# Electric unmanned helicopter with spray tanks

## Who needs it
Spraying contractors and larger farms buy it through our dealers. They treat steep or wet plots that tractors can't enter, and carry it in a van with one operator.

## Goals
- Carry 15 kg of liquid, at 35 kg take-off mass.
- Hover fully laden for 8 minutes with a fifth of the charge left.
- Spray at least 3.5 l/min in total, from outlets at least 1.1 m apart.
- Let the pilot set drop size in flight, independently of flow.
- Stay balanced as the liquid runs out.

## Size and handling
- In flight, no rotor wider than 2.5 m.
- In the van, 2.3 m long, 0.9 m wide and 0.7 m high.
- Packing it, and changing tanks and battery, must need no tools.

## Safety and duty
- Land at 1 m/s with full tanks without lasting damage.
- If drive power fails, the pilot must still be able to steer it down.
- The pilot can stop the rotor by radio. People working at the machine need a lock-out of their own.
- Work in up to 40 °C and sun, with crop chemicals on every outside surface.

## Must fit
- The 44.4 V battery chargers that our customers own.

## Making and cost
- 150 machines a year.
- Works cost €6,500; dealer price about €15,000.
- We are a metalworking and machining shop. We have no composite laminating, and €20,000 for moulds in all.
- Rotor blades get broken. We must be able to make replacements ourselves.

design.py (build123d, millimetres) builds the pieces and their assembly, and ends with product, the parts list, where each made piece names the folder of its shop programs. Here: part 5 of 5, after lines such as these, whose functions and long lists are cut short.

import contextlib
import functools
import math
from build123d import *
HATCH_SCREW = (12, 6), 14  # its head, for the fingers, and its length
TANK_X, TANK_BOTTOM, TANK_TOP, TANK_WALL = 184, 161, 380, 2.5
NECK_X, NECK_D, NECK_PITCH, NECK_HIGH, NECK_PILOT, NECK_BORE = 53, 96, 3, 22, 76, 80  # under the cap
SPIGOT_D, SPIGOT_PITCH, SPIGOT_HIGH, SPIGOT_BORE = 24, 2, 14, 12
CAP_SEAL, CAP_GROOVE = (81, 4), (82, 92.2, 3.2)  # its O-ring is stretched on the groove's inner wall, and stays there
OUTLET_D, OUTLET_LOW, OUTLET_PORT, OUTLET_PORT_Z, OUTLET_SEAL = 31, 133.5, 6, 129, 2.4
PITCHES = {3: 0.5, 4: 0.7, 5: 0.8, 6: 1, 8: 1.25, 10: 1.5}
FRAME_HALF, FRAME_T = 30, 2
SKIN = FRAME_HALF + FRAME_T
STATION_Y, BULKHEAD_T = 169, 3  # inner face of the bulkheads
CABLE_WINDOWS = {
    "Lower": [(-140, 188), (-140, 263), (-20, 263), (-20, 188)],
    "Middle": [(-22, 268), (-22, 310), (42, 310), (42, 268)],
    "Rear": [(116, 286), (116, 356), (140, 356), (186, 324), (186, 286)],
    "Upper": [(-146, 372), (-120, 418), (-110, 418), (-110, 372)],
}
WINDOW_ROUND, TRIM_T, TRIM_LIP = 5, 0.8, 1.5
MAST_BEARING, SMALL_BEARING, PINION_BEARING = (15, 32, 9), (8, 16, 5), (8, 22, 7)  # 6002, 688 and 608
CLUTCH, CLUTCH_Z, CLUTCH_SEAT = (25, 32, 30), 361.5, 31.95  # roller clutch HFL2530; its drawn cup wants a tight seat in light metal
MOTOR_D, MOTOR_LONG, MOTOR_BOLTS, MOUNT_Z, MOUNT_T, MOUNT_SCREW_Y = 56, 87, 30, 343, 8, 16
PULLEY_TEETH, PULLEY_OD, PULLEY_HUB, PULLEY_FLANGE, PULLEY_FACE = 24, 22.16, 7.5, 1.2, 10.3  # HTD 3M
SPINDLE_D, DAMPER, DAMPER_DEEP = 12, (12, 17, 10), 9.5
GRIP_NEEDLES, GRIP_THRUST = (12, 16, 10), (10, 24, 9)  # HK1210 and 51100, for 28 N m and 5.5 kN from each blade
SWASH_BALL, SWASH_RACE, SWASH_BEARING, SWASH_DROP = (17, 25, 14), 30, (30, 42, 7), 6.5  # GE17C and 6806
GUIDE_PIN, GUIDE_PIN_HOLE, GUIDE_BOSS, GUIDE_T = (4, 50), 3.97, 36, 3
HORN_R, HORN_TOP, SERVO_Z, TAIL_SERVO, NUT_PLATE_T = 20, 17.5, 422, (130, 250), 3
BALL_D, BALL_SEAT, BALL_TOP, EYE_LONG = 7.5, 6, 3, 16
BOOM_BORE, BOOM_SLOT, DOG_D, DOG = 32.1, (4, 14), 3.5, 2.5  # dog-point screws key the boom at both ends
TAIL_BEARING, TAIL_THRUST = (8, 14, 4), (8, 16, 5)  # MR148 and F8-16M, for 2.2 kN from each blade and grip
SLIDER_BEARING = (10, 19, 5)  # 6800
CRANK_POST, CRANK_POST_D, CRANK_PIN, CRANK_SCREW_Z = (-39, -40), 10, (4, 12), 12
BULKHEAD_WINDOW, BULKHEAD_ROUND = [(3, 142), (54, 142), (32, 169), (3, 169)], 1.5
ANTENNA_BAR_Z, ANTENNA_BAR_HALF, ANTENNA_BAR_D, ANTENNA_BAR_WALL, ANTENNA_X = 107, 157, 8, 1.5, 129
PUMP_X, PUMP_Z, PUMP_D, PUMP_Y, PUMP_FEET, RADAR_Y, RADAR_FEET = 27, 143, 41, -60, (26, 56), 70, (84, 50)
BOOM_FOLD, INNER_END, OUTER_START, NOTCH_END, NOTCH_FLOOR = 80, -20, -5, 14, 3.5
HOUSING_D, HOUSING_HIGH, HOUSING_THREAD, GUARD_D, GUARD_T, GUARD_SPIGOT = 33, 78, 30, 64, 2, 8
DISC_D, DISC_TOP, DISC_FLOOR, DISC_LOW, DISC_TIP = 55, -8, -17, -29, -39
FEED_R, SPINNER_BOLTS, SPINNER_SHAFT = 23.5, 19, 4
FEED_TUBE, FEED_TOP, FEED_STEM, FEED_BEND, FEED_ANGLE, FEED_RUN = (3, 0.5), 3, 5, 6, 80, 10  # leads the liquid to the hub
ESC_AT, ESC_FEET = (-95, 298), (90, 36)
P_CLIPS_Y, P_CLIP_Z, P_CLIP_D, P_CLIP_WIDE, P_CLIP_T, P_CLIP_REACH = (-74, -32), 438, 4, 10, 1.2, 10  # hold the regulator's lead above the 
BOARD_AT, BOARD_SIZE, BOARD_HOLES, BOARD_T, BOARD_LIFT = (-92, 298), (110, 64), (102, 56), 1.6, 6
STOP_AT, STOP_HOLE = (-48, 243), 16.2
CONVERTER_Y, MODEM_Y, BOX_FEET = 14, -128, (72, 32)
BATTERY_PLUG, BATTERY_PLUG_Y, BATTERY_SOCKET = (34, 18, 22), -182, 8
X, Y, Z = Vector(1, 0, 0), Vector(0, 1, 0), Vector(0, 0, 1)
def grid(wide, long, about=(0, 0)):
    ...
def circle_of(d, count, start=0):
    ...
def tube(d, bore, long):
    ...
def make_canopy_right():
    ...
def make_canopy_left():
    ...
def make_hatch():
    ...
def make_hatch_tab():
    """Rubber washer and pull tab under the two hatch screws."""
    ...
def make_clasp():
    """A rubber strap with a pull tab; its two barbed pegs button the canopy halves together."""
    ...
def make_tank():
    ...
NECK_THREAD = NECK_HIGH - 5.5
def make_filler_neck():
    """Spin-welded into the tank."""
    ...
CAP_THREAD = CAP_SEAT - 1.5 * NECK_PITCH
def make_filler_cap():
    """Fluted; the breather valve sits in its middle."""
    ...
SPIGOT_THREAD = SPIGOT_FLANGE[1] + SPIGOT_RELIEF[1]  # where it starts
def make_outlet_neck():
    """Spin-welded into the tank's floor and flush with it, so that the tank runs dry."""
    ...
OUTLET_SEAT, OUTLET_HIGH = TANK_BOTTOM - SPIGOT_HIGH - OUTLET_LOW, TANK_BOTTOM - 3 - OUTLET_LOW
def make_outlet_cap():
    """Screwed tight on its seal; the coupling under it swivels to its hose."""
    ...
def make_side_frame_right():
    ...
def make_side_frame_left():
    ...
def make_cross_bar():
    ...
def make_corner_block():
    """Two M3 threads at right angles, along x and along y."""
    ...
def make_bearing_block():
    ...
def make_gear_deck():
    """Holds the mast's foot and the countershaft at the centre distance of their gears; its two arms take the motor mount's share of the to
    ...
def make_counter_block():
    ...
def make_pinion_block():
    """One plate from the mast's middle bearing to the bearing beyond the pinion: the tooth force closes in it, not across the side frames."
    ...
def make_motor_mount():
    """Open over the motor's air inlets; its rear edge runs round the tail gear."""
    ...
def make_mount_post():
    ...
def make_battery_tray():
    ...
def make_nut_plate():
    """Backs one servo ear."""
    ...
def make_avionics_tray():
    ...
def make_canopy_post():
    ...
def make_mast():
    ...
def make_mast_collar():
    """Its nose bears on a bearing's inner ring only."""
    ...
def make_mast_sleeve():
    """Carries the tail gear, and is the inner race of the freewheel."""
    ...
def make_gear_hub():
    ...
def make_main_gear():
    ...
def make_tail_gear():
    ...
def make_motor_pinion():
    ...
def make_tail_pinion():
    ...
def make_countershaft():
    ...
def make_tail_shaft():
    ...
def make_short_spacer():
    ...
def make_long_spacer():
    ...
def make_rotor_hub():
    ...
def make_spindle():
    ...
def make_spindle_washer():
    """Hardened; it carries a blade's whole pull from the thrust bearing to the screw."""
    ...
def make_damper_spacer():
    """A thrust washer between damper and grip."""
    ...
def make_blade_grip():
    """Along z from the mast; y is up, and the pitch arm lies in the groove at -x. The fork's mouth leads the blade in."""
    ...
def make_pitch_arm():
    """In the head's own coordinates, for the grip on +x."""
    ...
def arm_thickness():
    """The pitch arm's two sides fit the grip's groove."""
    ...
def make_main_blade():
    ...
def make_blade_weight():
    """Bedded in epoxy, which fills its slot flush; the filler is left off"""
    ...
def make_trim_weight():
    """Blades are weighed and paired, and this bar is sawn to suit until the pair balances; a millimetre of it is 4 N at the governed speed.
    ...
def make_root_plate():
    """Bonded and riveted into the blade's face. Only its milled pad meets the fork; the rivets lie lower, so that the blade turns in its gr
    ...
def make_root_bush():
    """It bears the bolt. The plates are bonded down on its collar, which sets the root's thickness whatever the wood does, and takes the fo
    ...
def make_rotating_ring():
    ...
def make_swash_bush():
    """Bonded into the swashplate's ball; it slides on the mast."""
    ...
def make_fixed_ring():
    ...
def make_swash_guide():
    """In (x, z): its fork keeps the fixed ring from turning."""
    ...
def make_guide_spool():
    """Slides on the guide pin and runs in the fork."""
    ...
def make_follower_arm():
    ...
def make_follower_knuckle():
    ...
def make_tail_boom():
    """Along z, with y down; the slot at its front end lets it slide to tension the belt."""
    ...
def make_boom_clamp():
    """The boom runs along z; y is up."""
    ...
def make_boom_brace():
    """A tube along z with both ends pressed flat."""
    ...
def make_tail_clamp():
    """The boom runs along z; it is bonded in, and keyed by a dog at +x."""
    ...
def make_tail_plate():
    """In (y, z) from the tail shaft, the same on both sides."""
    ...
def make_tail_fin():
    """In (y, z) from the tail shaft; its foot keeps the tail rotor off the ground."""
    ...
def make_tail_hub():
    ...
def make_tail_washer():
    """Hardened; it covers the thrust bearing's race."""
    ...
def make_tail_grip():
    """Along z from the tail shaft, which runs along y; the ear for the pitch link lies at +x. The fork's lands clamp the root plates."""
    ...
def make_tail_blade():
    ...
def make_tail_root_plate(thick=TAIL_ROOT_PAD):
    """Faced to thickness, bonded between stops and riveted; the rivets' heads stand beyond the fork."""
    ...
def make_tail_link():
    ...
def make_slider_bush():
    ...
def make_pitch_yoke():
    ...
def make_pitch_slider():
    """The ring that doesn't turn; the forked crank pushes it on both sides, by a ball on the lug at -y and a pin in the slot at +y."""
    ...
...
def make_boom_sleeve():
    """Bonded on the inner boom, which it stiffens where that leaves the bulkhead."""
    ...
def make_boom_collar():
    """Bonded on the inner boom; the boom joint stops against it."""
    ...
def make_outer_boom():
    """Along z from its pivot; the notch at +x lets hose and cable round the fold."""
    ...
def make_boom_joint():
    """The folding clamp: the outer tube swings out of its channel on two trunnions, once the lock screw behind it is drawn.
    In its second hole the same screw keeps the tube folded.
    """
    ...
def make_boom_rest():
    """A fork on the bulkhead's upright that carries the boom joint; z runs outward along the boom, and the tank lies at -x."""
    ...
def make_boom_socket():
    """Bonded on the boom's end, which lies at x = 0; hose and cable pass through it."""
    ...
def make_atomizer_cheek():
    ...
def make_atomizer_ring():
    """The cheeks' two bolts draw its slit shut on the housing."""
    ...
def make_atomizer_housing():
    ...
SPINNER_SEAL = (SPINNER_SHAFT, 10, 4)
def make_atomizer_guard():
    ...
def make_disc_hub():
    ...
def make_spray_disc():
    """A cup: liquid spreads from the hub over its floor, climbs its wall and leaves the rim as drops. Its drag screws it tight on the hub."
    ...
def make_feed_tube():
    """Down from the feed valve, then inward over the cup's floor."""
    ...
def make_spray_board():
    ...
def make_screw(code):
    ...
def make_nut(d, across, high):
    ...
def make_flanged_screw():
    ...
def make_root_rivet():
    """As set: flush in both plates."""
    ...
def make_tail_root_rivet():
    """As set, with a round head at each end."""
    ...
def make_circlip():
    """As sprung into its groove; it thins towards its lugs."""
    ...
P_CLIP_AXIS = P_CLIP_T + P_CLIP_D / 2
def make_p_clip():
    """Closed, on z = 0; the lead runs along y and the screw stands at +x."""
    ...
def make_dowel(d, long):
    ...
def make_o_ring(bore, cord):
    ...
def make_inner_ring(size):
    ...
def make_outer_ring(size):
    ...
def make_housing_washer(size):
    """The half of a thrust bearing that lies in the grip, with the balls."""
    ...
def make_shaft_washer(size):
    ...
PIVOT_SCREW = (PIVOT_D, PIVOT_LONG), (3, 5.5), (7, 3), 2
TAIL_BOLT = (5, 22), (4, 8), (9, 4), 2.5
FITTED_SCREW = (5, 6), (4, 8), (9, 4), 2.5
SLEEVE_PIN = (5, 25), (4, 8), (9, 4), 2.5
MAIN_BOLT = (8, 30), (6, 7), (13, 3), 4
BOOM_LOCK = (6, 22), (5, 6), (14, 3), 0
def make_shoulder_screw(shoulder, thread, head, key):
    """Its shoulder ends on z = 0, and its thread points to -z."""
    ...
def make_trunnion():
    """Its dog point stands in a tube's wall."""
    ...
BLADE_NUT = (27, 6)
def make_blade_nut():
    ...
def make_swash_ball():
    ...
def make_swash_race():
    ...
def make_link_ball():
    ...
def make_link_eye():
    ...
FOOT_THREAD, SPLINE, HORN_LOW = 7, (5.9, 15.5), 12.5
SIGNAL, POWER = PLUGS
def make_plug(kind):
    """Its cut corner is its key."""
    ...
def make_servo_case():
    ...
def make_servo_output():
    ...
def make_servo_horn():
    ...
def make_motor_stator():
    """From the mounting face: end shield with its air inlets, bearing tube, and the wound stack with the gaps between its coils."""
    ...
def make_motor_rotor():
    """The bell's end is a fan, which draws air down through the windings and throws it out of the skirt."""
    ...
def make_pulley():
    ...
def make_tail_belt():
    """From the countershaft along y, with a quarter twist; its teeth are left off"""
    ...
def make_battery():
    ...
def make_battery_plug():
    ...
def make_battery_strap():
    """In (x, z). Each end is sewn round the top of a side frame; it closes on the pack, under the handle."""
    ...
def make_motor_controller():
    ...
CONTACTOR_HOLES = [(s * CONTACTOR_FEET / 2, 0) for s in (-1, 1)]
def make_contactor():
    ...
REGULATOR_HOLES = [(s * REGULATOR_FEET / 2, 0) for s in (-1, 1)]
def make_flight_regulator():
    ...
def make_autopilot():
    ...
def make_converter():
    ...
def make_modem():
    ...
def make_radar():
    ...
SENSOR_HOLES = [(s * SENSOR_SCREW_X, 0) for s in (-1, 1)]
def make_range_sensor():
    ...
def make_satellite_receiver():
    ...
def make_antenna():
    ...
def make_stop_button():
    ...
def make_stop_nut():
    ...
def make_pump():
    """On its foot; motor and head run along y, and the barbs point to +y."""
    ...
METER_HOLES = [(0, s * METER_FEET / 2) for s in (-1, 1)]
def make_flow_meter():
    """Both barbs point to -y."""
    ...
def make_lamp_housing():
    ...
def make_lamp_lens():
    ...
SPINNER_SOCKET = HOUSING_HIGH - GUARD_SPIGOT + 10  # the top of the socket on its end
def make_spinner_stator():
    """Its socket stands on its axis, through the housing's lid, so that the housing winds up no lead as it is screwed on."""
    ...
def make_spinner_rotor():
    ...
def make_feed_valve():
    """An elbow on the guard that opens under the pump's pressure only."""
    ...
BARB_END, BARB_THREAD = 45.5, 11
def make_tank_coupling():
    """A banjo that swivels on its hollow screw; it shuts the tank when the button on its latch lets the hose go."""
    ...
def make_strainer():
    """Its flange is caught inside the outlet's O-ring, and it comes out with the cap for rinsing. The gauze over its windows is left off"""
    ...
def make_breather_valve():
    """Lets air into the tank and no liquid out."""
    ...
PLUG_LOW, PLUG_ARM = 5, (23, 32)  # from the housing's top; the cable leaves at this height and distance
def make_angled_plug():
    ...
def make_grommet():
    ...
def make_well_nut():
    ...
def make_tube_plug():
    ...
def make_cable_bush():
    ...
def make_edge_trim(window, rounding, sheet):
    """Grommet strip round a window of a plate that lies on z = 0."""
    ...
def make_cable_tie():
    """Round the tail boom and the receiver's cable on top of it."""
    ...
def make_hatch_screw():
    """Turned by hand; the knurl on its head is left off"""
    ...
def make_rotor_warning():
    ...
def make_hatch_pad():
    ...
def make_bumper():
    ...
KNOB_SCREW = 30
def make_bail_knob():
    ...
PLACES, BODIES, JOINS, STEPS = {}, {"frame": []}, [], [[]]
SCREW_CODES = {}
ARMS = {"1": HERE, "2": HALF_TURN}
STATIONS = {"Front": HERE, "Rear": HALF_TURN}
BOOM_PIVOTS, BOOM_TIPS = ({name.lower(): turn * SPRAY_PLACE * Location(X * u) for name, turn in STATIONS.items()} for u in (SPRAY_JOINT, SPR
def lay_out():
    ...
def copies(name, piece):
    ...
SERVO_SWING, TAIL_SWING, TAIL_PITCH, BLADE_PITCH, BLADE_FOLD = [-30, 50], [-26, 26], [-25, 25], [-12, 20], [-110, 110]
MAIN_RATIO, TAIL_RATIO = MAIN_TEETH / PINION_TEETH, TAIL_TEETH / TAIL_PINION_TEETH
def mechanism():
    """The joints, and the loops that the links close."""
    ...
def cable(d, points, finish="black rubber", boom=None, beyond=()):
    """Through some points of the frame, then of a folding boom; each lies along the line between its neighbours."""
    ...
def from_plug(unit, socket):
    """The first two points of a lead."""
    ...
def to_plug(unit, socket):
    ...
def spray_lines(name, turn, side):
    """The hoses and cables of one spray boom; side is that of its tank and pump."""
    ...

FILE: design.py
def harness():
    red, plug = "#b01818 rubber", BATTERY_PLUG_Y + BATTERY_PLUG[1] / 2
    battery = lambda x, z: [(x, plug + run, z) for run in (0, 7)]
    button = lambda x, z: [(x - STOP_AT[0], y, STOP_AT[1] + z) for y in (128, 144)]
    clipped = [(SKIN + P_CLIP_AXIS, y + run, P_CLIP_Z) for y in P_CLIPS_Y for run in (-P_CLIP_WIDE / 2, P_CLIP_WIDE / 2)]
    power = [
        cable(6.5, [*battery(5, 402), (9, -141, 403), (21, -128, 401), (35, -124, 392), (46, -129, 380), *to_plug("Contactor", "in")], red),
        cable(6.5, [*from_plug("Contactor", "out"), (50, -189, 340), (46, -200, 324), (43, -196, 306), (42, -179, 296), *to_plug("Motor controller", "plus")], red),
        cable(6.5, [*battery(-4, 401), (0, -143, 398), (18, -128, 391), (40, -134, 382), (61, -162, 376), (64, -204, 355), (50, -214, 316), (42, -190, 292), *to_plug("Motor controller", "minus")]),
        *[cable(4.5, [*from_plug("Motor controller", phase), (38, -131 + 12 * k, 252), (26, -133 + 12 * k, 244), (16 - 6 * k, -139 + 8 * k, 249), (9 - 6 * k, -140 + 2 * k, 270), (6 - 6 * k, -140, 310), (6 - 6 * k, -133, 330), (6 - 6 * k, -118, 337)]) for k, phase in enumerate("UVW")],
        cable(5, [*battery(-13, 401), (-13, -150, 397), (-14, -138, 382), (-16, -136, 342), (-15, -144, 293), (-10, -141, 250), (-2, -110, 195), (0, -50, 180), (-4, -2, 174), (-6, 14, 160), *to_plug("Converter", "in")], red),
        cable(5, [*from_plug("Converter", "out"), (4, 22, 175), (-10, -10, 208), (-18, -36, 234), (-30, -48, 248), (-44, -52, 259), (-46, -52, 272)], red),
        cable(4, [*battery(13, 405), (13, -146, 408), (19, -128, 409), (31, -117, 410), (39, -110, 420), (38, -99, 433), *clipped, (37, -17, 437), (42, -3, 434), *to_plug("Flight regulator", "in")], red),
        cable(7, [*from_plug("Flight regulator", "out 1"), (47, 130, 419), (38, 161, 409), (18, 173, 386), *to_plug("Autopilot", "supply 1")], red),
        cable(7, [*from_plug("Flight regulator", "out 2"), (46, 131, 432), (30, 164, 422), (4, 175, 392), *to_plug("Autopilot", "supply 2")], red),
    ]
    control = [
        cable(3, [*from_plug("Autopilot", "motor"), (41, 140, 329), (44, 122, 310), (44, 90, 296), (43, 45, 290), (42, 0, 288), *to_plug("Motor controller", "signal")]),
        cable(4, [*from_plug("Autopilot", "board"), (-43, 133, 329), (-46, 110, 316), (-44, 70, 306), (-44, 20, 300), (-45, -42, 298)]),
        cable(4, [*from_plug("Autopilot", "bus"), (43, 121, 335), (44, 96, 322), (42, 56, 305), (31, 30, 298), (19, 18, 280), (10, 22, 240), (-2, 48, 180), (-8, 66, 140), *to_plug("Height radar", "in")]),
        cable(3.5, [*from_plug("Height radar", "out"), (9, 62, 136), (16, 42, 139), (17, 24, 139), (9, 4, 138), (1, -14, 134), (0, -32, 122), (0, -60, 120), *to_plug("Radio modem", "bus")]),
        cable(3, [*from_plug("Radio modem", "sensor"), (10, -143, 150), (9, -165, 160), (8, -178, 169), (7, -180, 184)]),
        cable(3, [*from_plug("Autopilot", "right servo"), (16, 110, 390), (19, 80, 414), (19, 20, 419), (17, -25, 419), (15, -39.4, 419)]),
        cable(3, [*from_plug("Autopilot", "left servo"), (8, 110, 390), (14, 80, 414), (14, 20, 419), (13, -6, 419), (-4, -24, 419), (-12, -39.4, 419)]),
        cable(3, [*from_plug("Autopilot", "rear servo"), (-16, 126, 385), (-21, 129, 412), (-22, 122, 426), (-22, 109.3, 429)]),
        cable(3, [*from_plug("Autopilot", "tail servo"), (-41, 154, 328), (-41, 157, 312), (-31, 157, 298), (-25, 156, 280), (-24, 152, 256), (-24, 140, 248)]),
        cable(3.5, [*from_plug("Autopilot", "receiver"), (0, 218, 331), (0, 250, 319), (0, 275, 318), (0, 500, 318), (0, 780, 318), (0, 805, 318.5), (0, 838, 327), (0, 880, 332)]),
        cable(3, [(-46, -58, 304), (-53, -52, 300), (-55, -38, 280), (-44, -32, 256), (-30, -32, 246), (-8, 0, 228), (4, 46, 226), (31, 76, 228), (48, 106, 236), *button(2, -3)]),
        cable(3, [*from_plug("Flight regulator", "command"), (71, 76, 425), (77, 89, 418), (66, 122, 382), (51, 148, 346), (43, 155, 336), *to_plug("Autopilot", "command")]),
        cable(3, [*from_plug("Flight regulator", "arm"), (70, 49, 425), (77, 59, 418), (75, 105, 380), (76, 109, 340), (66, 77, 304), (52, 40, 289), (34, 24, 278), (15, 27, 257), (14, 53, 239), (29, 82, 236), (42, 108, 240), *button(-3, -1)]),
        cable(3, [*from_plug("Flight regulator", "hold"), (71, 62, 424), (78, 73, 415), (67, 108, 379), (64, 110, 340), (59, 81, 308), (50, 52, 291), (38, 37, 281), (22, 36, 265), (19, 56, 247), (31, 82, 243), (44, 108, 246), *button(-1, 4)]),
        cable(3, [*from_plug("Contactor", "coil"), (49, -70, 333), (46, -29, 319), (39, -10, 302), (30, 4, 282), (24, 22, 263), (23, 59, 253), (34, 86, 250), (48, 108, 246), *button(3, 2)]),
        *[cable(2.5, [*from_plug("Radio modem", s), (s * 75, MODEM_Y, 119), (s * 118, -134, 94), (s * ANTENNA_X, -149.7, 82)]) for s in (-1, 1)],
    ]
    return power + control + [line for boom in zip(BOOM_TIPS, STATIONS.values(), (-1, 1)) for line in spray_lines(*boom)]


# ---- Pieces

BLACK, BRIGHT, DARK_STEEL = "#262628 anodised", "aluminium", "blackened steel"
ALUMINIUM, ERGAL, ACETAL = "aluminium 6061-T6", "aluminium 7075-T6", "acetal (POM)"
SHAFT_STEEL, ALLOY_STEEL, STAINLESS = "hardened shaft steel", "alloy steel 42CrMo4", "stainless steel 304"
BRASS, BENT_ALUMINIUM = "brass C360", "aluminium 6061-T4"


def thread(d, start, end, male=False, pitch=None):
    return {"male": male, "d": d, "pitch": pitch or PITCHES[d], "from": list(Vector(start)), "to": list(Vector(end))}


def screw_thread(screw):
    size, reach = screw[1]
    return thread(size, (0, 0, 0), Z * -reach, True)


def foot_threads(feet):
    return [thread(3, (*spot, 0), (*spot, FOOT_THREAD)) for spot in feet]


def made(folder, material, finish, *threads):
    return {"folder": folder, "material": material, "finish": finish} | ({"threads": list(threads)} if threads else {})


def bought(name, material, finish, grams, *threads, **more):
    return {"bought": name, "material": material, "finish": finish, "grams": grams, **more} | ({"threads": list(threads)} if threads else {})


SERVO = "brushless digital servo, standard size, 7.4 V, 5 N m, 0.13 s"
MAIN_MOTOR = "brushless outrunner motor 4555 with built-in fan, 330 KV, 44.4 V, 5.5 kW"
SPINNER = "brushless motor 26 x 64 with driver, speed input and 3-pole socket M10 x 0.75, 12 V 70 W, 0.045 N m at 12000 rpm"
BALL_LINK, LAMP = "ball link M3, ball 7.5", "LED work lamp 12 V 5 W, sealed"
STOP = "sealed latching stop button 16 mm, red mushroom head, 2 NC, 12 V 3 A"
MAST_BOLT = bought("shoulder screw 5 x 25, M4, 12.9", "alloy steel 12.9", DARK_STEEL, 6.3, screw_thread(SLEEVE_PIN))
DOG_SCREW = bought("dog-point set screw ISO 4028 M5 x 8", "alloy steel 12.9", DARK_STEEL, 0.9, thread(5, (0, 0, 0), Z * (DOG - 8), True))


PIECES = {
    "Canopy right": made("canopy_right", "ASA", "#a3161c paint"),
    "Canopy left": made("canopy_left", "ASA", "#a3161c paint"),
    "Hatch": made("hatch", "PC", "#3c3f46 plastic"),
    "Hatch tab": made("hatch_tab", "rubber EPDM", "black rubber"),
    "Clasp": made("clasp", "rubber EPDM", "black rubber"),
    "Tank": made("tank", "HDPE", "#b4b4b8 plastic"),
    "Filler neck": made("filler_neck", "HDPE", "#b4b4b8 plastic", thread(NECK_D, (0, 0, 0), Z * NECK_THREAD, True, NECK_PITCH)),
    "Filler cap": made("filler_cap", ACETAL, "black plastic", thread(NECK_D, (0, 0, 0), Z * CAP_THREAD, pitch=NECK_PITCH)),
    "Outlet neck": made("outlet_neck", "HDPE", "#b4b4b8 plastic", thread(SPIGOT_D, Z * SPIGOT_THREAD, Z * SPIGOT_HIGH, True, SPIGOT_PITCH)),
    "Outlet cap": made("outlet_cap", ACETAL, "#1272a8 plastic", thread(SPIGOT_D, Z * OUTLET_SEAT, Z * OUTLET_HIGH, pitch=SPIGOT_PITCH)),
    "Side frame right": made("side_frame_right", ALUMINIUM, BLACK),
    "Side frame left": made("side_frame_left", ALUMINIUM, BLACK),
    "Cross bar": made("cross_bar", ALUMINIUM, BLACK),
    "Corner block": made("corner_block", ALUMINIUM, BLACK),
    "Battery tray": made("battery_tray", ALUMINIUM, BLACK),
    "Nut plate": made("nut_plate", ALUMINIUM, BLACK),
    "Avionics tray": made("avionics_tray", ALUMINIUM, BLACK),
    "Canopy post": made("canopy_post", ALUMINIUM, BLACK),
    "Bearing block": made("bearing_block", ALUMINIUM, BRIGHT),
    "Gear deck": made("gear_deck", ALUMINIUM, BRIGHT),
    "Counter block": made("counter_block", ALUMINIUM, BRIGHT),
    "Pinion block": made("pinion_block", ALUMINIUM, BRIGHT),
    "Motor mount": made("motor_mount", ALUMINIUM, BRIGHT),
    "Mount post": made("mount_post", ALUMINIUM, BRIGHT),
    "Mast collar": made("mast_collar", ALUMINIUM, BRIGHT),
    "Short spacer": made("short_spacer", ALUMINIUM, BRIGHT),
    "Long spacer": made("long_spacer", ALUMINIUM, BRIGHT),
    "Damper spacer": made("damper_spacer", ACETAL, "black plastic"),
    "Mast": made("mast", SHAFT_STEEL, DARK_STEEL),
    "Mast sleeve": made("mast_sleeve", ALLOY_STEEL, DARK_STEEL),
    "Main gear": made("main_gear", ACETAL, "black plastic"),
    "Tail gear": made("tail_gear", ACETAL, "black plastic"),
    "Motor pinion": made("motor_pinion", ALLOY_STEEL, DARK_STEEL),
    "Tail pinion": made("tail_pinion", ALLOY_STEEL, DARK_STEEL),
    "Countershaft": made("countershaft", SHAFT_STEEL, "steel"),
    "Tail shaft": made("tail_shaft", SHAFT_STEEL, "steel"),
    "Spindle": made("spindle", SHAFT_STEEL, "steel"),
    "Spindle washer": made("spindle_washer", ALLOY_STEEL, DARK_STEEL),
    "Tail washer": made("tail_washer", ALLOY_STEEL, DARK_STEEL),
    "Gear hub": made("gear_hub", ERGAL, BRIGHT),
    "Rotor hub": made("rotor_hub", ERGAL, BRIGHT),
    "Blade grip": made("blade_grip", ERGAL, BRIGHT),
    "Pitch arm": made("pitch_arm", ERGAL, BRIGHT),
    "Rotating ring": made("rotating_ring", ERGAL, BRIGHT),
    "Fixed ring": made("fixed_ring", ERGAL, BRIGHT),
    "Swash bush": made("swash_bush", BRASS, "brass"),
    "Follower arm": made("follower_arm", ERGAL, BRIGHT),
    "Follower knuckle": made("follower_knuckle", ERGAL, BRIGHT),
    "Main blade": made("main_blade", "spruce", "#cfcfd2 paint"),
    "Blade weight": made("blade_weight", STAINLESS, "stainless steel"),
    "Trim weight": made("trim_weight", STAINLESS, "stainless steel"),
    "Root plate": made("root_plate", ERGAL, BLACK),
    "Root bush": made("root_bush", STAINLESS, "stainless steel"),
    "Swash guide": made("swash_guide", ALUMINIUM, BLACK),
    "Guide spool": made("guide_spool", ACETAL, "white plastic"),
    "Tail boom": made("tail_boom", ALUMINIUM, BLACK),
    "Boom clamp": made("boom_clamp", ALUMINIUM, BLACK),
    "Boom brace": made("boom_brace", BENT_ALUMINIUM, BLACK),
    "Tail clamp": made("tail_clamp", ALUMINIUM, BLACK),
    "Tail plate": made("tail_plate", ALUMINIUM, BLACK),
    "Tail fin": made("tail_fin", ERGAL, BLACK),
    "Tail hub": made("tail_hub", ALLOY_STEEL, DARK_STEEL),
    "Tail grip": made("tail_grip", ERGAL, BRIGHT),
    "Tail blade": made("tail_blade", "phenolic laminate", "black plastic"),
    "Tail root plate": made("tail_root_plate", ERGAL, BLACK),
    "Tail link": made("tail_link", ERGAL, BRIGHT),
    "Slider bush": made("slider_bush", BRASS, "brass"),
    "Pitch yoke": made("pitch_yoke", ERGAL, BRIGHT),
    "Pitch slider": made("pitch_slider", ERGAL, BRIGHT),
    "Bell crank": made("bell_crank", ERGAL, BRIGHT),
    "Crank lever": made("crank_lever", ERGAL, BRIGHT),
    "Crank post": made("crank_post", ALUMINIUM, BRIGHT),
    "Crank block": made("crank_block", ALUMINIUM, BLACK),
    "Push rod": made("push_rod", ALUMINIUM, BLACK),
    "Rod guide": made("rod_guide", ACETAL, "black plastic"),
    "Front bulkhead": made("front_bulkhead", ERGAL, BLACK),
    "Rear bulkhead": made("rear_bulkhead", ERGAL, BLACK),
    "Arm doubler": made("arm_doubler", ERGAL, BLACK),
    "Saddle": made("saddle", ERGAL, BLACK),
    "Leg": made("leg", ERGAL, BLACK),
    "Skid foot": made("skid_foot", ALUMINIUM, BLACK),
    "Skid": made("skid", BENT_ALUMINIUM, BLACK),
    "Skid ring": made("skid_ring", "rubber EPDM", "#12608c rubber"),
    "Pump tray": made("pump_tray", ALUMINIUM, BLACK),
    "Antenna bar": made("antenna_bar", ALUMINIUM, BLACK),
    "Bar clip": made("bar_clip", ALUMINIUM, BLACK),
    "Antenna base": made("antenna_base", ALUMINIUM, "#5a5a5c anodised"),
    "Rack plate": made("rack_plate", ALUMINIUM, BLACK),
    "Outer rack plate": made("outer_rack_plate", ALUMINIUM, BLACK),
    "Rack bar": made("rack_bar", ALUMINIUM, BLACK),
    "Rack pad": made("rack_pad", ALUMINIUM, BLACK),
    "Tank bail": made("tank_bail", STAINLESS, "stainless steel"),
    "Bail block": made("bail_block", ALUMINIUM, BLACK),
    "Bail keeper": made("bail_keeper", ALUMINIUM, BLACK),
    "Inner boom": made("inner_boom", ERGAL, BLACK),
    "Boom sleeve": made("boom_sleeve", ALUMINIUM, BLACK),
    "Boom collar": made("boom_collar", ALUMINIUM, BLACK),
    "Outer boom": made("outer_boom", ERGAL, BLACK),
    "Boom joint": made("boom_joint", ERGAL, BLACK),
    "Boom rest": made("boom_rest", ALUMINIUM, BLACK),
    "Boom socket": made("boom_socket", ALUMINIUM, BLACK),
    "Atomizer cheek": made("atomizer_cheek", ALUMINIUM, BLACK),
    "Atomizer ring": made("atomizer_ring", ALUMINIUM, BLACK),
    "Atomizer housing": made("atomizer_housing", ALUMINIUM, BLACK, thread(HOUSING_THREAD, Z * 2, Z * GUARD_SPIGOT, pitch=1)),
    "Atomizer guard": made("atomizer_guard", ALUMINIUM, BLACK, thread(HOUSING_THREAD, Z * 2, Z * GUARD_SPIGOT, True, 1)),
    "Disc hub": made("disc_hub", ALUMINIUM, BRIGHT, thread(5, Z * (DISC_LOW - 1), Z * (DISC_FLOOR - 2), True)),
    "Spray disc": made("spray_disc", ACETAL, "black plastic", thread(5, Z * DISC_LOW, Z * DISC_FLOOR)),
    "Feed tube": made("feed_tube", STAINLESS, "stainless steel"),
    "Spray board": made("spray_board", "FR4", "green"),
    "Mast bearing inner": {"bought": "BEARING 6002"},
    "Mast bearing outer": {"bought": "BEARING 6002"},
    "Shaft bearing inner": {"bought": "BEARING 688"},
    "Shaft bearing outer": {"bought": "BEARING 688"},
    "Pinion bearing inner": {"bought": "BEARING 608"},
    "Pinion bearing outer": {"bought": "BEARING 608"},
    "Grip bearing inner": {"bought": "BEARING 6800"},
    "Grip bearing outer": {"bought": "BEARING 6800"},
    "Needle bearing": bought("drawn cup needle bearing HK1210, 12 x 16 x 10", "bearing steel", "steel", 4.6),
    "Tail bearing inner": bought("ball bearing MR148, 8 x 14 x 4", "bearing steel", "steel", 0.7),
    "Tail bearing outer": bought("ball bearing MR148, 8 x 14 x 4", "bearing steel", "steel", 1.4),
    "Swash bearing inner": bought("ball bearing 6806, 30 x 42 x 7", "bearing steel", "steel", 9),
    "Swash bearing outer": bought("ball bearing 6806, 30 x 42 x 7", "bearing steel", "steel", 17),
    "Grip thrust housing washer": bought("thrust ball bearing 10 x 24 x 9, 15 kN static", "bearing steel", "steel", 12.4),
    "Grip thrust shaft washer": bought("thrust ball bearing 10 x 24 x 9, 15 kN static", "bearing steel", "steel", 7.6),
    "Tail thrust housing washer": bought("thrust ball bearing F8-16M, 8 x 16 x 5, 5 kN static", "bearing steel", "steel", 2.4),
    "Tail thrust shaft washer": bought("thrust ball bearing F8-16M, 8 x 16 x 5, 5 kN static", "bearing steel", "steel", 1.5),
    "Swash ball": bought("spherical plain bearing GE17C", "bearing steel", "steel", 20),
    "Swash race": bought("spherical plain bearing GE17C", "bearing steel", "steel", 18),
    "Roller clutch": bought("roller clutch with bearings HFL2530, 66 N m", "bearing steel", "steel", 44),
    "Link ball": bought(BALL_LINK, "stainless steel", "stainless steel", 1.5),
    "Link eye": bought(BALL_LINK, "PA6-GF30", "black plastic", 0.6, thread(3, X * EYE_LONG, X * 7)),
    "Pivot screw": bought("shoulder screw 4 x 5, M3, 12.9", "alloy steel 12.9", "stainless steel", 1.5, screw_thread(PIVOT_SCREW)),
    "Fitted screw": bought("shoulder screw 5 x 6, M4, 12.9", "alloy steel 12.9", DARK_STEEL, 3.3, screw_thread(FITTED_SCREW)),
    "Tail blade bolt": bought("shoulder screw 5 x 22, M4, 12.9", "alloy steel 12.9", DARK_STEEL, 5.8, screw_thread(TAIL_BOLT)),
    "Blade bolt": bought("low-head shoulder screw 8 x 30, M6, 12.9", "alloy steel 12.9", DARK_STEEL, 16, screw_thread(MAIN_BOLT)),
    "Boom lock": bought("knurled shoulder screw 6 x 22, M5, with locking patch", "stainless steel 420", DARK_STEEL, 9, screw_thread(BOOM_LOCK)),
    "Trunnion": DOG_SCREW,
    "Boom dog": DOG_SCREW,
    "Sealing screw": bought("self-sealing button screw M3 x 14, with O-ring", STAINLESS, "stainless steel", 0.9, thread(3, (0, 0, 0), Z * -14, True)),
    "Blade nut": bought("flat round nut M6, 27 x 6, self-locking", "aluminium", "black paint", 9, thread(6, (0, 0, 0), Z * BLADE_NUT[1])),
    "Root rivet": bought("countersunk solid rivet 4 x 16, 90 degree head 7 x 1.5, aluminium 2117", "aluminium", "aluminium", 0.6, set=True),
    "Tail root rivet": bought("round-head solid rivet DIN 660 3 x 12, aluminium 2117", "aluminium", "aluminium", 0.3, set=True),
    "Lock nut M3": {"bought": "ISO10511 M3"},
    "Lock nut M4": {"bought": "ISO10511 M4"},
    "Thin nut M5": {"bought": "ISO4035 M5"},
    "Circlip": bought("bore circlip DIN 472 22 x 1, groove 23 x 1.1", "spring steel", "blackened spring steel", 1),
    "Flanged screw": bought("flanged button screw ISO 7380-2 M3 x 8, 10.9", "alloy steel 10.9", DARK_STEEL, 0.7, thread(3, (0, 0, 0), Z * -8, True)),
    "P-clip": bought("nylon P-clip 4 mm, 10 wide, M4, black", "PA6", "black plastic", 0.55, flexible=True),
    "Board spacer": bought("aluminium round spacer M3 x 6, plain, outside 6", "aluminium", "aluminium", 0.3),
    "Sleeve pin": MAST_BOLT,
    "Hub bolt": MAST_BOLT,
    "Guide pin": {"bought": "ISO2338 4x50"},
    "Crank pin": {"bought": "ISO2338 4x12"},
    "Slider ball": bought("pivot ball 7.5 with foot, for an M3 screw", "stainless steel", "stainless steel", 1.5),
    "Damper ring": bought("polyurethane bush 12 x 17 x 10, 90 Shore A", "rubber, polyurethane", "black rubber", 1.4),
    "Filler seal": bought("O-ring 81 x 4, FKM", "rubber FKM", "black rubber", 6.2),
    "Outlet seal": bought("O-ring 15 x 3, FKM", "rubber FKM", "black rubber", 0.7),
    "Housing seal": bought("O-ring 28 x 1, FKM", "rubber FKM", "black rubber", 0.13),
    "Socket seal": {"bought": "ORING 10x1.5"},
    "Breather valve": bought("duckbill valve for a 4 mm hole, FKM", "rubber FKM", "black rubber", 0.25),
    "Cable bush": bought("open cable bush for a 13 mm hole", "TPE", "black rubber", 0.3),
    "Lower trim": bought("grommet strip for 2 mm sheet, 380 long", "rubber EPDM", "black rubber", 2.7, flexible=True),
    "Middle trim": bought("grommet strip for 2 mm sheet, 205 long", "rubber EPDM", "black rubber", 1.4, flexible=True),
    "Rear trim": bought("grommet strip for 2 mm sheet, 250 long", "rubber EPDM", "black rubber", 1.8, flexible=True),
    "Upper trim": bought("grommet strip for 2 mm sheet, 160 long", "rubber EPDM", "black rubber", 1.1, flexible=True),
    "Bulkhead trim": bought("grommet strip for 3 mm sheet, 135 long", "rubber EPDM", "black rubber", 1, flexible=True),
    "Cable tie": bought("cable tie 3.6 x 200, nylon, 180 N", "PA6", "black plastic", 0.8, flexible=True),
    "Hatch pad": bought("thin hook-and-loop coins 10, self-adhesive, a pair", "fabric", "black fabric", 0.05),
    "Hatch screw": bought("knurled hand screw M4 x 14, head 12 x 6", STAINLESS, "stainless steel", 6.7, thread(4, (0, 0, 0), Z * -HATCH_SCREW[1], True)),
    "Rotor warning": bought("self-adhesive aluminium warning plate 56 x 28 x 0.5: blades run on after the stop, keep away until they stand still", "aluminium", "#e0b010 paint", 2.1),
    "Lip seal": bought("rotary shaft seal 4 x 10 x 4, FKM", "rubber FKM", "black rubber", 0.5),
    "Grommet": bought("rubber grommet for a 12 mm hole, bore 8, 1.6 mm panel", "rubber", "black rubber", 0.9, flexible=True),
    "Well nut": bought("rubber well nut M4", "rubber", "black rubber", 1.2, thread(4, Z * -4, Z * -10)),
    "Tube plug": bought("tube end plug, for tube dia. 16 x 1-2", "TPE", "black rubber", 0.8),
    "Bumper": {"bought": "FOOT 12x5"},
    "Bail knob": bought("clamping knob with wing, M4 x 30", "PA6", "#c0181c plastic", 4, thread(4, (0, 0, 0), Z * -KNOB_SCREW, True)),
    "Pulley": bought("timing pulley HTD 3M, 24 teeth, 9 mm belt, bore 8", "aluminium 6061", "aluminium", 14.3, *[thread(4, way * 4 + Z * PULLEY_HUB / 2, way * 8 + Z * PULLEY_HUB / 2) for way in (X, Y)]),
    "Tail belt": bought("timing belt round-tooth 3 mm, 9 wide, endless, 2640 long, 880 teeth", "rubber", "black rubber", 52, flexible=True),
    "Main motor stator": bought(MAIN_MOTOR, "steel", "aluminium", 520, *[thread(4, (*spot, 0), (*spot, -9)) for spot in circle_of(MOTOR_BOLTS, 4, 45)]),
    "Main motor rotor": bought(MAIN_MOTOR, "steel", "black paint", 330),
    "Servo": bought(SERVO, "aluminium", "black paint", 76),
    "Servo output": bought(SERVO, "steel", "steel", 4, thread(3, Z * SPLINE[1], Z * (SPLINE[1] - 6))),
    "Servo horn": bought("servo horn 25T, 20 mm, M3", "aluminium", "aluminium", 3, thread(3, (HORN_R, 0, HORN_LOW), (HORN_R, 0, HORN_TOP))),
    "Atomizer motor stator": bought(SPINNER, "steel", "steel", 105, thread(10, Z * (SPINNER_SOCKET - 10), Z * SPINNER_SOCKET, True, 0.75), *[thread(3, (*spot, 0), (*spot, 5)) for spot in circle_of(SPINNER_BOLTS, 2, 90)]),
    "Atomizer motor rotor": bought(SPINNER, "steel", "steel", 30),
    "Battery": bought("lithium-polymer battery 12S 44.4 V 18 Ah 25 C in a hard case with carrying handle, protection board, thermistor, 200 A main fuse and two 15 A fused outlets", "ABS", "#303034 plastic", 4600),
    "Battery plug": bought("anti-spark battery plug 150 A, with four auxiliary pins", "PA6", "#d0a010 plastic", 24),
    "Power plug": bought("keyed, latching power plug, one pole of 150 A or two of 30 A", "PA6", "black plastic", 5),
    "Signal plug": bought("keyed, latching multi-pole plug, sealed, 5 A a pole and 8 A for seconds", "PA6", "black plastic", 1),
    "Battery strap": bought("hook-and-loop strap 25 x 280, with two loop ends", "fabric", "black fabric", 7, flexible=True),
    "Motor controller": bought("brushless motor controller 12S 200 A with governor", "aluminium", "black paint", 230, *foot_threads(grid(*ESC_FEET))),
    "Contactor": bought("solid-state DC contactor 60 V 200 A with pre-charge, input 5 to 15 V 20 mA", "PA6-GF30", "black plastic", 110, *foot_threads(CONTACTOR_HOLES)),
    "Flight regulator": bought("receiver power supply with fuse and back-up capacitor, 44.4 V to 7.4 V 20 A, 40 A peak, two outputs, and a self-holding switch output with command and hold inputs", "aluminium", "black paint", 75, *foot_threads(REGULATOR_HOLES)),
    "Converter": bought("potted DC converter with fuse, 44.4 V to 12 V 20 A", "aluminium", "black paint", 110, *foot_threads(grid(*BOX_FEET))),
    "Autopilot": bought("autopilot with inertial unit, barometer and a 40 A servo bus with two inputs, 7.4 V 3 W, on foam tape", "aluminium", "#404044 paint", 95),
    "Radio modem": bought("sealed radio modem 2.4 GHz, 7.4 V 2 W", "aluminium", "black paint", 55, *foot_threads(grid(*BOX_FEET))),
    "Height radar": bought("radar altimeter 24 GHz, 7.4 V 2 W", "ABS", "#2c2c30 plastic", 80, *foot_threads(grid(*RADAR_FEET))),
    "Range sensor": bought("laser range sensor, 7.4 V 1 W", "ABS", "black plastic", 18, *foot_threads(SENSOR_HOLES)),
    "Satellite receiver": bought("satellite receiver with compass on a stalk, 5 V 1 W", "ABS", "black plastic", 45),
    "Antenna": bought("stub antenna 2.4 GHz, M6 stud", "ABS", "#c4c4c6 plastic", 14, thread(6, (0, 0, 0), Z * 8, True)),
    "Stop button": bought(STOP, "PA6", "red plastic", 16, thread(16, Z * -0.5, Z * -9.5, True, 1)),
    "Stop button nut": bought("panel nut M16 x 1", "PA6", "grey plastic", 1.5, thread(16, (0, 0, 0), Z * 4, pitch=1)),
    "Pump": bought("self-priming diaphragm pump 12 V 33 W, 2 l/min, 4 bar, with barbs for 4 mm hose", "PP", "#3a3a3c plastic", 250, *foot_threads(grid(*PUMP_FEET))),
    "Flow meter": bought("turbine flow meter 0.2 to 2.5 l/min, 8 bar, pulse output, 5 V 10 mA, with barbs for 4 mm hose", "PP", "#3a3a3c plastic", 22, *foot_threads(METER_HOLES)),
    "Lamp": bought(LAMP, "aluminium", "#303032 paint", 30),
    "Lamp lens": bought(LAMP, "PC", "white plastic", 3),
    "Feed valve": bought("anti-drip check valve 0.3 bar, elbow M5 with a barb for 4 mm hose and a socket for a 3 mm tube", "stainless steel 316", "black paint", 3, thread(5, (0, 0, 0), Z * -FEED_STEM, True)),
    "Tank coupling": bought("self-sealing quick coupling on a swivel banjo M6, with barb for 4 mm hose", "stainless steel 316", "blackened steel", 28, thread(OUTLET_PORT, (0, 0, 0), Z * BARB_THREAD, True)),
    "Strainer": bought("sprayer tip strainer, 50 mesh stainless gauze on a PP body, flange 15, 45 long", "PP", "#1272a8 plastic", 2),
    "Panel nut": bought("panel nut M10 x 0.75", "brass", "nickel", 1.5, thread(10, (0, 0, 0), Z * 2.5, pitch=0.75)),
    "Angled plug": bought("sealed angled plug M10 x 0.75, 3 poles, 8 A", "TPU", "black plastic", 9, thread(10, Z * PLUG_LOW, Z * (PLUG_LOW + 5), pitch=0.75)),
}


if __name__ == "__main__":
    lay_out()
    assembly = Compound(children=[
        *copies("Canopy right", make_canopy_right()),  # Canopy right
        *copies("Canopy left", make_canopy_left()),  # Canopy left
        *copies("Hatch", make_hatch()),  # Hatch
        *copies("Hatch tab", make_hatch_tab()),  # Hatch tab
        *copies("Clasp", make_clasp()),  # Clasp
        *copies("Tank", make_tank()),  # Tank
        *copies("Filler neck", make_filler_neck()),  # Filler neck
        *copies("Filler cap", make_filler_cap()),  # Filler cap
        *copies("Outlet neck", make_outlet_neck()),  # Outlet neck
        *copies("Outlet cap", make_outlet_cap()),  # Outlet cap
        *copies("Side frame right", make_side_frame_right()),  # Side frame right
        *copies("Side frame left", make_side_frame_left()),  # Side frame left
        *copies("Cross bar", make_cross_bar()),  # Cross bar
        *copies("Corner block", make_corner_block()),  # Corner block
        *copies("Battery tray", make_battery_tray()),  # Battery tray
        *copies("Nut plate", make_nut_plate()),  # Nut plate
        *copies("Avionics tray", make_avionics_tray()),  # Avionics tray
        *copies("Canopy post", make_canopy_post()),  # Canopy post
        *copies("Bearing block", make_bearing_block()),  # Bearing block
        *copies("Gear deck", make_gear_deck()),  # Gear deck
        *copies("Counter block", make_counter_block()),  # Counter block
        *copies("Pinion block", make_pinion_block()),  # Pinion block
        *copies("Motor mount", make_motor_mount()),  # Motor mount
        *copies("Mount post", make_mount_post()),  # Mount post
        *copies("Mast collar", make_mast_collar()),  # Mast collar
        *copies("Short spacer", make_short_spacer()),  # Short spacer
        *copies("Long spacer", make_long_spacer()),  # Long spacer
        *copies("Damper spacer", make_damper_spacer()),  # Damper spacer
        *copies("Mast", make_mast()),  # Mast
        *copies("Mast sleeve", make_mast_sleeve()),  # Mast sleeve
        *copies("Main gear", make_main_gear()),  # Main gear
        *copies("Tail gear", make_tail_gear()),  # Tail gear
        *copies("Motor pinion", make_motor_pinion()),  # Motor pinion
        *copies("Tail pinion", make_tail_pinion()),  # Tail pinion
        *copies("Countershaft", make_countershaft()),  # Countershaft
        *copies("Tail shaft", make_tail_shaft()),  # Tail shaft
        *copies("Spindle", make_spindle()),  # Spindle
        *copies("Spindle washer", make_spindle_washer()),  # Spindle washer
        *copies("Tail washer", make_tail_washer()),  # Tail washer
        *copies("Gear hub", make_gear_hub()),  # Gear hub
        *copies("Rotor hub", make_rotor_hub()),  # Rotor hub
        *copies("Blade grip", make_blade_grip()),  # Blade grip
        *copies("Pitch arm", make_pitch_arm()),  # Pitch arm
        *copies("Rotating ring", make_rotating_ring()),  # Rotating ring
        *copies("Fixed ring", make_fixed_ring()),  # Fixed ring
        *copies("Swash bush", make_swash_bush()),  # Swash bush
        *copies("Follower arm", make_follower_arm()),  # Follower arm
        *copies("Follower knuckle", make_follower_knuckle()),  # Follower knuckle
        *copies("Main blade", make_main_blade()),  # Main blade
        *copies("Blade weight", make_blade_weight()),  # Blade weight
        *copies("Trim weight", make_trim_weight()),  # Trim weight
        *copies("Root plate", make_root_plate()),  # Root plate
        *copies("Root bush", make_root_bush()),  # Root bush
        *copies("Swash guide", make_swash_guide()),  # Swash guide
        *copies("Guide spool", make_guide_spool()),  # Guide spool
        *copies("Tail boom", make_tail_boom()),  # Tail boom
        *copies("Boom clamp", make_boom_clamp()),  # Boom clamp
        *copies("Boom brace", make_boom_brace()),  # Boom brace
        *copies("Tail clamp", make_tail_clamp()),  # Tail clamp
        *copies("Tail plate", make_tail_plate()),  # Tail plate
        *copies("Tail fin", make_tail_fin()),  # Tail fin
        *copies("Tail hub", make_tail_hub()),  # Tail hub
        *copies("Tail grip", make_tail_grip()),  # Tail grip
        *copies("Tail blade", make_tail_blade()),  # Tail blade
        *copies("Tail root plate", make_tail_root_plate()),  # Tail root plate
        *copies("Tail link", make_tail_link()),  # Tail link
        *copies("Slider bush", make_slider_bush()),  # Slider bush
        *copies("Pitch yoke", make_pitch_yoke()),  # Pitch yoke
        *copies("Pitch slider", make_pitch_slider()),  # Pitch slider
        *copies("Bell crank", make_bell_crank()),  # Bell crank
        *copies("Crank lever", make_crank_lever()),  # Crank lever
        *copies("Crank post", make_crank_post()),  # Crank post
        *copies("Crank block", make_crank_block()),  # Crank block
        *copies("Push rod", make_push_rod()),  # Push rod
        *copies("Rod guide", make_rod_guide()),  # Rod guide
        *copies("Front bulkhead", make_front_bulkhead()),  # Front bulkhead
        *copies("Rear bulkhead", make_rear_bulkhead()),  # Rear bulkhead
        *copies("Arm doubler", make_arm_doubler()),  # Arm doubler
        *copies("Saddle", make_saddle()),  # Saddle
        *copies("Leg", make_leg()),  # Leg
        *copies("Skid foot", make_skid_foot()),  # Skid foot
        *copies("Skid", make_skid()),  # Skid
        *copies("Skid ring", make_skid_ring()),  # Skid ring
        *copies("Pump tray", make_pump_tray()),  # Pump tray
        *copies("Antenna bar", make_antenna_bar()),  # Antenna bar
        *copies("Bar clip", make_bar_clip()),  # Bar clip
        *copies("Antenna base", make_antenna_base()),  # Antenna base
        *copies("Rack plate", make_rack_plate()),  # Rack plate
        *copies("Outer rack plate", make_outer_rack_plate()),  # Outer rack plate
        *copies("Rack bar", make_rack_bar()),  # Rack bar
        *copies("Rack pad", make_rack_pad()),  # Rack pad
        *copies("Tank bail", make_tank_bail()),  # Tank bail
        *copies("Bail block", make_bail_block()),  # Bail block
        *copies("Bail keeper", make_bail_keeper()),  # Bail keeper
        *copies("Inner boom", make_inner_boom()),  # Inner boom
        *copies("Boom sleeve", make_boom_sleeve()),  # Boom sleeve
        *copies("Boom collar", make_boom_collar()),  # Boom collar
        *copies("Outer boom", make_outer_boom()),  # Outer boom
        *copies("Boom joint", make_boom_joint()),  # Boom joint
        *copies("Boom rest", make_boom_rest()),  # Boom rest
        *copies("Boom socket", make_boom_socket()),  # Boom socket
        *copies("Atomizer cheek", make_atomizer_cheek()),  # Atomizer cheek
        *copies("Atomizer ring", make_atomizer_ring()),  # Atomizer ring
        *copies("Atomizer housing", make_atomizer_housing()),  # Atomizer housing
        *copies("Atomizer guard", make_atomizer_guard()),  # Atomizer guard
        *copies("Disc hub", make_disc_hub()),  # Disc hub
        *copies("Spray disc", make_spray_disc()),  # Spray disc
        *copies("Feed tube", make_feed_tube()),  # Feed tube
        *copies("Spray board", make_spray_board()),  # Spray board
        *copies("Mast bearing inner", make_inner_ring(MAST_BEARING)),  # Mast bearing inner
        *copies("Mast bearing outer", make_outer_ring(MAST_BEARING)),  # Mast bearing outer
        *copies("Shaft bearing inner", make_inner_ring(SMALL_BEARING)),  # Shaft bearing inner
        *copies("Shaft bearing outer", make_outer_ring(SMALL_BEARING)),  # Shaft bearing outer
        *copies("Pinion bearing inner", make_inner_ring(PINION_BEARING)),  # Pinion bearing inner
        *copies("Pinion bearing outer", make_outer_ring(PINION_BEARING)),  # Pinion bearing outer
        *copies("Grip bearing inner", make_inner_ring(SLIDER_BEARING)),  # Grip bearing inner
        *copies("Grip bearing outer", make_outer_ring(SLIDER_BEARING)),  # Grip bearing outer
        *copies("Needle bearing", tube(GRIP_NEEDLES[1], GRIP_NEEDLES[0] + 0.03, GRIP_NEEDLES[2])),  # Needle bearing

        *copies("Tail bearing inner", make_inner_ring(TAIL_BEARING)),  # Tail bearing inner
        *copies("Tail bearing outer", make_outer_ring(TAIL_BEARING)),  # Tail bearing outer
        *copies("Swash bearing inner", make_inner_ring(SWASH_BEARING)),  # Swash bearing inner
        *copies("Swash bearing outer", make_outer_ring(SWASH_BEARING)),  # Swash bearing outer
        *copies("Grip thrust housing washer", make_housing_washer(GRIP_THRUST)),  # Grip thrust housing washer
        *copies("Grip thrust shaft washer", make_shaft_washer(GRIP_THRUST)),  # Grip thrust shaft washer
        *copies("Tail thrust housing washer", make_housing_washer(TAIL_THRUST)),  # Tail thrust housing washer
        *copies("Tail thrust shaft washer", make_shaft_washer(TAIL_THRUST)),  # Tail thrust shaft washer
        *copies("Swash ball", make_swash_ball()),  # Swash ball
        *copies("Swash race", make_swash_race()),  # Swash race
        *copies("Roller clutch", tube(CLUTCH[1], CLUTCH[0], CLUTCH[2])),  # Roller clutch
        *copies("Link ball", make_link_ball()),  # Link ball
        *copies("Link eye", make_link_eye()),  # Link eye
        *copies("Pivot screw", make_shoulder_screw(*PIVOT_SCREW)),  # Pivot screw
        *copies("Fitted screw", make_shoulder_screw(*FITTED_SCREW)),  # Fitted screw
        *copies("Tail blade bolt", make_shoulder_screw(*TAIL_BOLT)),  # Tail blade bolt
        *copies("Blade bolt", make_shoulder_screw(*MAIN_BOLT)),  # Blade bolt
        *copies("Boom lock", make_shoulder_screw(*BOOM_LOCK)),  # Boom lock
        *copies("Trunnion", make_trunnion()),  # Trunnion
        *copies("Boom dog", make_trunnion()),  # Boom dog
        *copies("Sealing screw", make_screw("ISO7380 M3x14")),  # Sealing screw
        *copies("Blade nut", make_blade_nut()),  # Blade nut
        *copies("Root rivet", make_root_rivet()),  # Root rivet
        *copies("Tail root rivet", make_tail_root_rivet()),  # Tail root rivet
        *copies("Lock nut M3", make_nut(3, 5.5, 4)),  # Lock nut M3
        *copies("Lock nut M4", make_nut(4, 7, 5)),  # Lock nut M4
        *copies("Thin nut M5", make_nut(5, 8, 2.5)),  # Thin nut M5
        *copies("Circlip", make_circlip()),  # Circlip
        *copies("Flanged screw", make_flanged_screw()),  # Flanged screw
        *copies("P-clip", make_p_clip()),  # P-clip
        *copies("Board spacer", tube(6, 3.2, BOARD_LIFT)),  # Board spacer
        *copies("Sleeve pin", make_shoulder_screw(*SLEEVE_PIN)),  # Sleeve pin
        *copies("Hub bolt", make_shoulder_screw(*SLEEVE_PIN)),  # Hub bolt
        *copies("Guide pin", make_dowel(*GUIDE_PIN)),  # Guide pin
        *copies("Crank pin", make_dowel(*CRANK_PIN)),  # Crank pin
        *copies("Slider ball", make_link_ball()),  # Slider ball
        *copies("Damper ring", tube(DAMPER[1] + 0.2, DAMPER[0] - 0.1, DAMPER[2])),  # Damper ring
        *copies("Filler seal", make_o_ring(*CAP_SEAL)),  # Filler seal
        *copies("Outlet seal", make_o_ring(15, 3)),  # Outlet seal
        *copies("Housing seal", make_o_ring(28, 1)),  # Housing seal
        *copies("Socket seal", make_o_ring(10, 1.5)),  # Socket seal
        *copies("Breather valve", make_breather_valve()),  # Breather valve
        *copies("Cable bush", make_cable_bush()),  # Cable bush
        *copies("Lower trim", make_edge_trim(CABLE_WINDOWS["Lower"], WINDOW_ROUND, FRAME_T)),  # Lower trim
        *copies("Middle trim", make_edge_trim(CABLE_WINDOWS["Middle"], WINDOW_ROUND, FRAME_T)),  # Middle trim
        *copies("Rear trim", make_edge_trim(CABLE_WINDOWS["Rear"], WINDOW_ROUND, FRAME_T)),  # Rear trim
        *copies("Upper trim", make_edge_trim(CABLE_WINDOWS["Upper"], WINDOW_ROUND, FRAME_T)),  # Upper trim
        *copies("Bulkhead trim", make_edge_trim(BULKHEAD_WINDOW, BULKHEAD_ROUND, BULKHEAD_T)),  # Bulkhead trim
        *copies("Cable tie", make_cable_tie()),  # Cable tie
        *copies("Hatch pad", make_hatch_pad()),  # Hatch pad
        *copies("Hatch screw", make_hatch_screw()),  # Hatch screw
        *copies("Rotor warning", make_rotor_warning()),  # Rotor warning
        *copies("Lip seal", tube(SPINNER_SEAL[1], SPINNER_SEAL[0], SPINNER_SEAL[2])),  # Lip seal
        *copies("Grommet", make_grommet()),  # Grommet
        *copies("Well nut", make_well_nut()),  # Well nut
        *copies("Tube plug", make_tube_plug()),  # Tube plug
        *copies("Bumper", make_bumper()),  # Bumper
        *copies("Bail knob", make_bail_knob()),  # Bail knob
        *copies("Pulley", make_pulley()),  # Pulley
        *copies("Tail belt", make_tail_belt()),  # Tail belt
        *copies("Main motor stator", make_motor_stator()),  # Main motor stator
        *copies("Main motor rotor", make_motor_rotor()),  # Main motor rotor
        *copies("Servo", make_servo_case()),  # Servo
        *copies("Servo output", make_servo_output()),  # Servo output
        *copies("Servo horn", make_servo_horn()),  # Servo horn
        *copies("Atomizer motor stator", make_spinner_stator()),  # Atomizer motor stator
        *copies("Atomizer motor rotor", make_spinner_rotor()),  # Atomizer motor rotor
        *copies("Battery", make_battery()),  # Battery
        *copies("Battery plug", make_battery_plug()),  # Battery plug
        *copies("Power plug", make_plug(POWER)),  # Power plug
        *copies("Signal plug", make_plug(SIGNAL)),  # Signal plug
        *copies("Battery strap", make_battery_strap()),  # Battery strap
        *copies("Motor controller", make_motor_controller()),  # Motor controller
        *copies("Contactor", make_contactor()),  # Contactor
        *copies("Flight regulator", make_flight_regulator()),  # Flight regulator
        *copies("Converter", make_converter()),  # Converter
        *copies("Autopilot", make_autopilot()),  # Autopilot
        *copies("Radio modem", make_modem()),  # Radio modem
        *copies("Height radar", make_radar()),  # Height radar
        *copies("Range sensor", make_range_sensor()),  # Range sensor
        *copies("Satellite receiver", make_satellite_receiver()),  # Satellite receiver
        *copies("Antenna", make_antenna()),  # Antenna
        *copies("Stop button", make_stop_button()),  # Stop button
        *copies("Stop button nut", make_stop_nut()),  # Stop button nut
        *copies("Pump", make_pump()),  # Pump
        *copies("Flow meter", make_flow_meter()),  # Flow meter
        *copies("Lamp", make_lamp_housing()),  # Lamp
        *copies("Lamp lens", make_lamp_lens()),  # Lamp lens
        *copies("Feed valve", make_feed_valve()),  # Feed valve
        *copies("Tank coupling", make_tank_coupling()),  # Tank coupling
        *copies("Strainer", make_strainer()),  # Strainer
        *copies("Panel nut", make_nut(10, 13, 2.5)),  # Panel nut
        *copies("Angled plug", make_angled_plug()),  # Angled plug
        *copies("Set screw M3x4", make_screw("ISO4026 M3x4")),  # Set screw M3x4
        *copies("Set screw M4x4", make_screw("ISO4026 M4x4")),  # Set screw M4x4
        *copies("Set screw M4x6", make_screw("ISO4026 M4x6")),  # Set screw M4x6
        *copies("Cap screw M3x10", make_screw("ISO4762 M3x10")),  # Cap screw M3x10
        *copies("Cap screw M3x14", make_screw("ISO4762 M3x14")),  # Cap screw M3x14
        *copies("Cap screw M3x25", make_screw("ISO4762 M3x25")),  # Cap screw M3x25
        *copies("Cap screw M3x60", make_screw("ISO4762 M3x60")),  # Cap screw M3x60
        *copies("Cap screw M4x16", make_screw("ISO4762 M4x16")),  # Cap screw M4x16
        *copies("Cap screw M4x20", make_screw("ISO4762 M4x20")),  # Cap screw M4x20
        *copies("Cap screw M4x30", make_screw("ISO4762 M4x30")),  # Cap screw M4x30
        *copies("Cap screw M4x35", make_screw("ISO4762 M4x35")),  # Cap screw M4x35
        *copies("Cap screw M6x16", make_screw("ISO4762 M6x16")),  # Cap screw M6x16
        *copies("Button screw M3x6", make_screw("ISO7380 M3x6")),  # Button screw M3x6
        *copies("Button screw M3x8", make_screw("ISO7380 M3x8")),  # Button screw M3x8
        *copies("Button screw M3x10", make_screw("ISO7380 M3x10")),  # Button screw M3x10
        *copies("Button screw M3x12", make_screw("ISO7380 M3x12")),  # Button screw M3x12
        *copies("Button screw M3x14", make_screw("ISO7380 M3x14")),  # Button screw M3x14
        *copies("Button screw M3x25", make_screw("ISO7380 M3x25")),  # Button screw M3x25
        *copies("Button screw M3x30", make_screw("ISO7380 M3x30")),  # Button screw M3x30
        *copies("Button screw M4x10", make_screw("ISO7380 M4x10")),  # Button screw M4x10
        *copies("Button screw M4x12", make_screw("ISO7380 M4x12")),  # Button screw M4x12
        *copies("Button screw M4x14", make_screw("ISO7380 M4x14")),  # Button screw M4x14
        *copies("Button screw M5x10", make_screw("ISO7380 M5x10")),  # Button screw M5x10
        *copies("Threaded rod M3x14", make_screw("ROD M3x14")),  # Threaded rod M3x14
        *copies("Threaded rod M3x50", make_screw("ROD M3x50")),  # Threaded rod M3x50
        *copies("Threaded rod M3x80", make_screw("ROD M3x80")),  # Threaded rod M3x80
    ])

    joints, loops = mechanism()
    product = {
        "name": "Crop-spraying helicopter",
        "yearly": 150,
        "pieces": PIECES | {name: {"bought": code} for name, code in SCREW_CODES.items()},
        "bodies": BODIES,
        "joins": JOINS,
        "tolerances": arm_thickness(),
        "joints": joints,
        "loops": loops,
        "stops": [{"joint": "blade lag " + n, "at": end, "between": ["Blade grip-" + n, f"Root plate-{2 * int(n)}"]} for n in ARMS for end in BLADE_FOLD]
        + [{"joint": name + " fold", "at": end, "between": [f"Outer boom-{n}", f"Boom joint-{n}"]} for n, name in enumerate(BOOM_TIPS, 1) for end in (0, BOOM_FOLD)],
        "couples": [
            {"follows": "motor", "drive": "main rotor", "ratio": -MAIN_RATIO, "between": ["Motor pinion-1", "Main gear-1"]},
            {"follows": "countershaft", "drive": "main rotor", "ratio": -TAIL_RATIO, "between": ["Tail pinion-1", "Tail gear-1"]},
            {"follows": "tail rotor", "drive": "countershaft", "ratio": 1, "between": ["Pulley-2", "Pulley-1"], "belt": "Tail belt-1"},
        ],
        "drives": [
            {"joint": "main rotor", "by": ["Main motor stator-1", "Main motor rotor-1"], "rated": 37, "peak": 46, "speed": 7500},  # governed at 1,250 rpm; the laden hover takes 29 N m
            *[{"joint": name, "by": [f"Servo-{n}", f"Servo output-{n}"], "rated": 2.5, "peak": 5, "speed": 460} for n, name in enumerate(("rear servo", "tail servo", "right servo", "left servo"), 1)],
            *[{"joint": name + " atomizer", "by": [f"Atomizer motor stator-{n}", f"Atomizer motor rotor-{n}"], "rated": 0.045, "peak": 0.06, "speed": 72000} for n, name in enumerate(BOOM_TIPS, 1)],
        ],
        "tools": [{"on": f"Tank-{n}", "at": [side * TANK_X, 0, (TANK_BOTTOM + TANK_TOP) / 2], "payload_kg": 7.5} for n, side in ((1, 1), (2, -1))],
        "balances": True,
        # Rails: 44.4 V from the battery's fused plug, 95 A in the laden hover and 150 A peak, on two 8 AWG leads through the contactor to the motor controller.
        #   Flight: 7.4 V 20 A (40 A peak) from the flight regulator, on two leads of 2 x 2.5 mm2 with power plugs to the autopilot's bus; either alone carries 25 A.
        #   Spray: 12 V 20 A from the converter, on two thin-walled leads of 2 mm2, and 5 V 0.1 A from the spray board's regulator.
        #   Regulator (7.5 A at its peak) and converter each have a fused outlet of the battery, so that no fault of the spray reaches rotor, servos or autopilot.
        # Main motor: motor controller, three 10 AWG phase leads; the governor takes its speed from them, and its set point from the autopilot's signal lead.
        # Contactor (20 mA): the flight regulator's self-holding output, by the arm lead, the stop button and the coil lead. The hold lead comes back from the button's far side.
        #   The command lead from the autopilot sets that output with one pulse, clears it and reads it back, as the pilot orders by radio: clearing it is the emergency stop.
        # Servos (6 A each at stall): the autopilot's 7.4 V bus, a three-core lead each.
        # Pumps (2.75 A), atomizers (5.9 A, and a speed signal) and lamps (0.4 A): one fuse and one switch each on the spray board; the cables run inside the spray booms.
        # Flow meters (5 V): one input each on the spray board, which meters the dose and stops both pumps when one side runs dry or is blocked.
        # Satellite receiver, height radar, radio modem and range sensor: the autopilot's bus cables; the modem feeds both antennas by coax.
        # Stop button: the lock-out for work on the ground; one contact is in the contactor's input, the other in the supply of the spray board's logic.
        #   Pressed, it stops rotor, pumps and atomizers, and leaves the servos alive. The hold lead goes dead with it and the output drops,
        #   so that the released button starts nothing until the pilot arms again.
        # Liquid: tank, strainer, self-sealing coupling, suction hose, pump, flow meter, pressure hose through the boom, feed valve and tube, disc; air enters by the breather valve.
        # Inside the frames the leads are tied in looms, and the hoses have ear clips; those ties and clips are left off
        "cables": harness(),
        "order": STEPS[0],
        "show": [
            {"move": {"right servo": 35, "left servo": 35, "rear servo": 35, "tail servo": 22}, "seconds": 1},
            {"move": {"right servo": -10, "left servo": 16, "rear servo": -10, "tail servo": -22}, "seconds": 1},
            {"move": {"right servo": 14, "left servo": 14, "rear servo": 14, "tail servo": 10, "main rotor": 180}, "seconds": 1},
            {"move": {"right servo": 18, "left servo": 18, "rear servo": 18, "tail servo": 14, "main rotor": 1440, "front atomizer": 2880, "rear atomizer": 2880}, "seconds": 3, "steady": True},
        ],
        "carries": [{"on": ["Tank-1", "Tank-2"], "newtons": 150}],
        "spec": {
            "grams": 20000,  # an estimate: 35 kg at take-off, less 15 litres
            "volts": 44.4,
            # Each tank: from its filler down to the outlet cap, and from there through the coupling to its hose
            "flows": [
                {"of": "water", "bar": 0.03, "in": [s * start, 0, high], "out": [s * end, 0, low], "bore": bore}
                for s in (1, -1)
                for start, high, end, low, bore in ((TANK_X + NECK_X, TANK_TOP, TANK_X, OUTLET_LOW + OUTLET_SEAT, 5), (TANK_X, OUTLET_LOW + OUTLET_SEAT, TANK_X - BARB_END + 1, OUTLET_PORT_Z, 2.5))
            ],
        },
    }
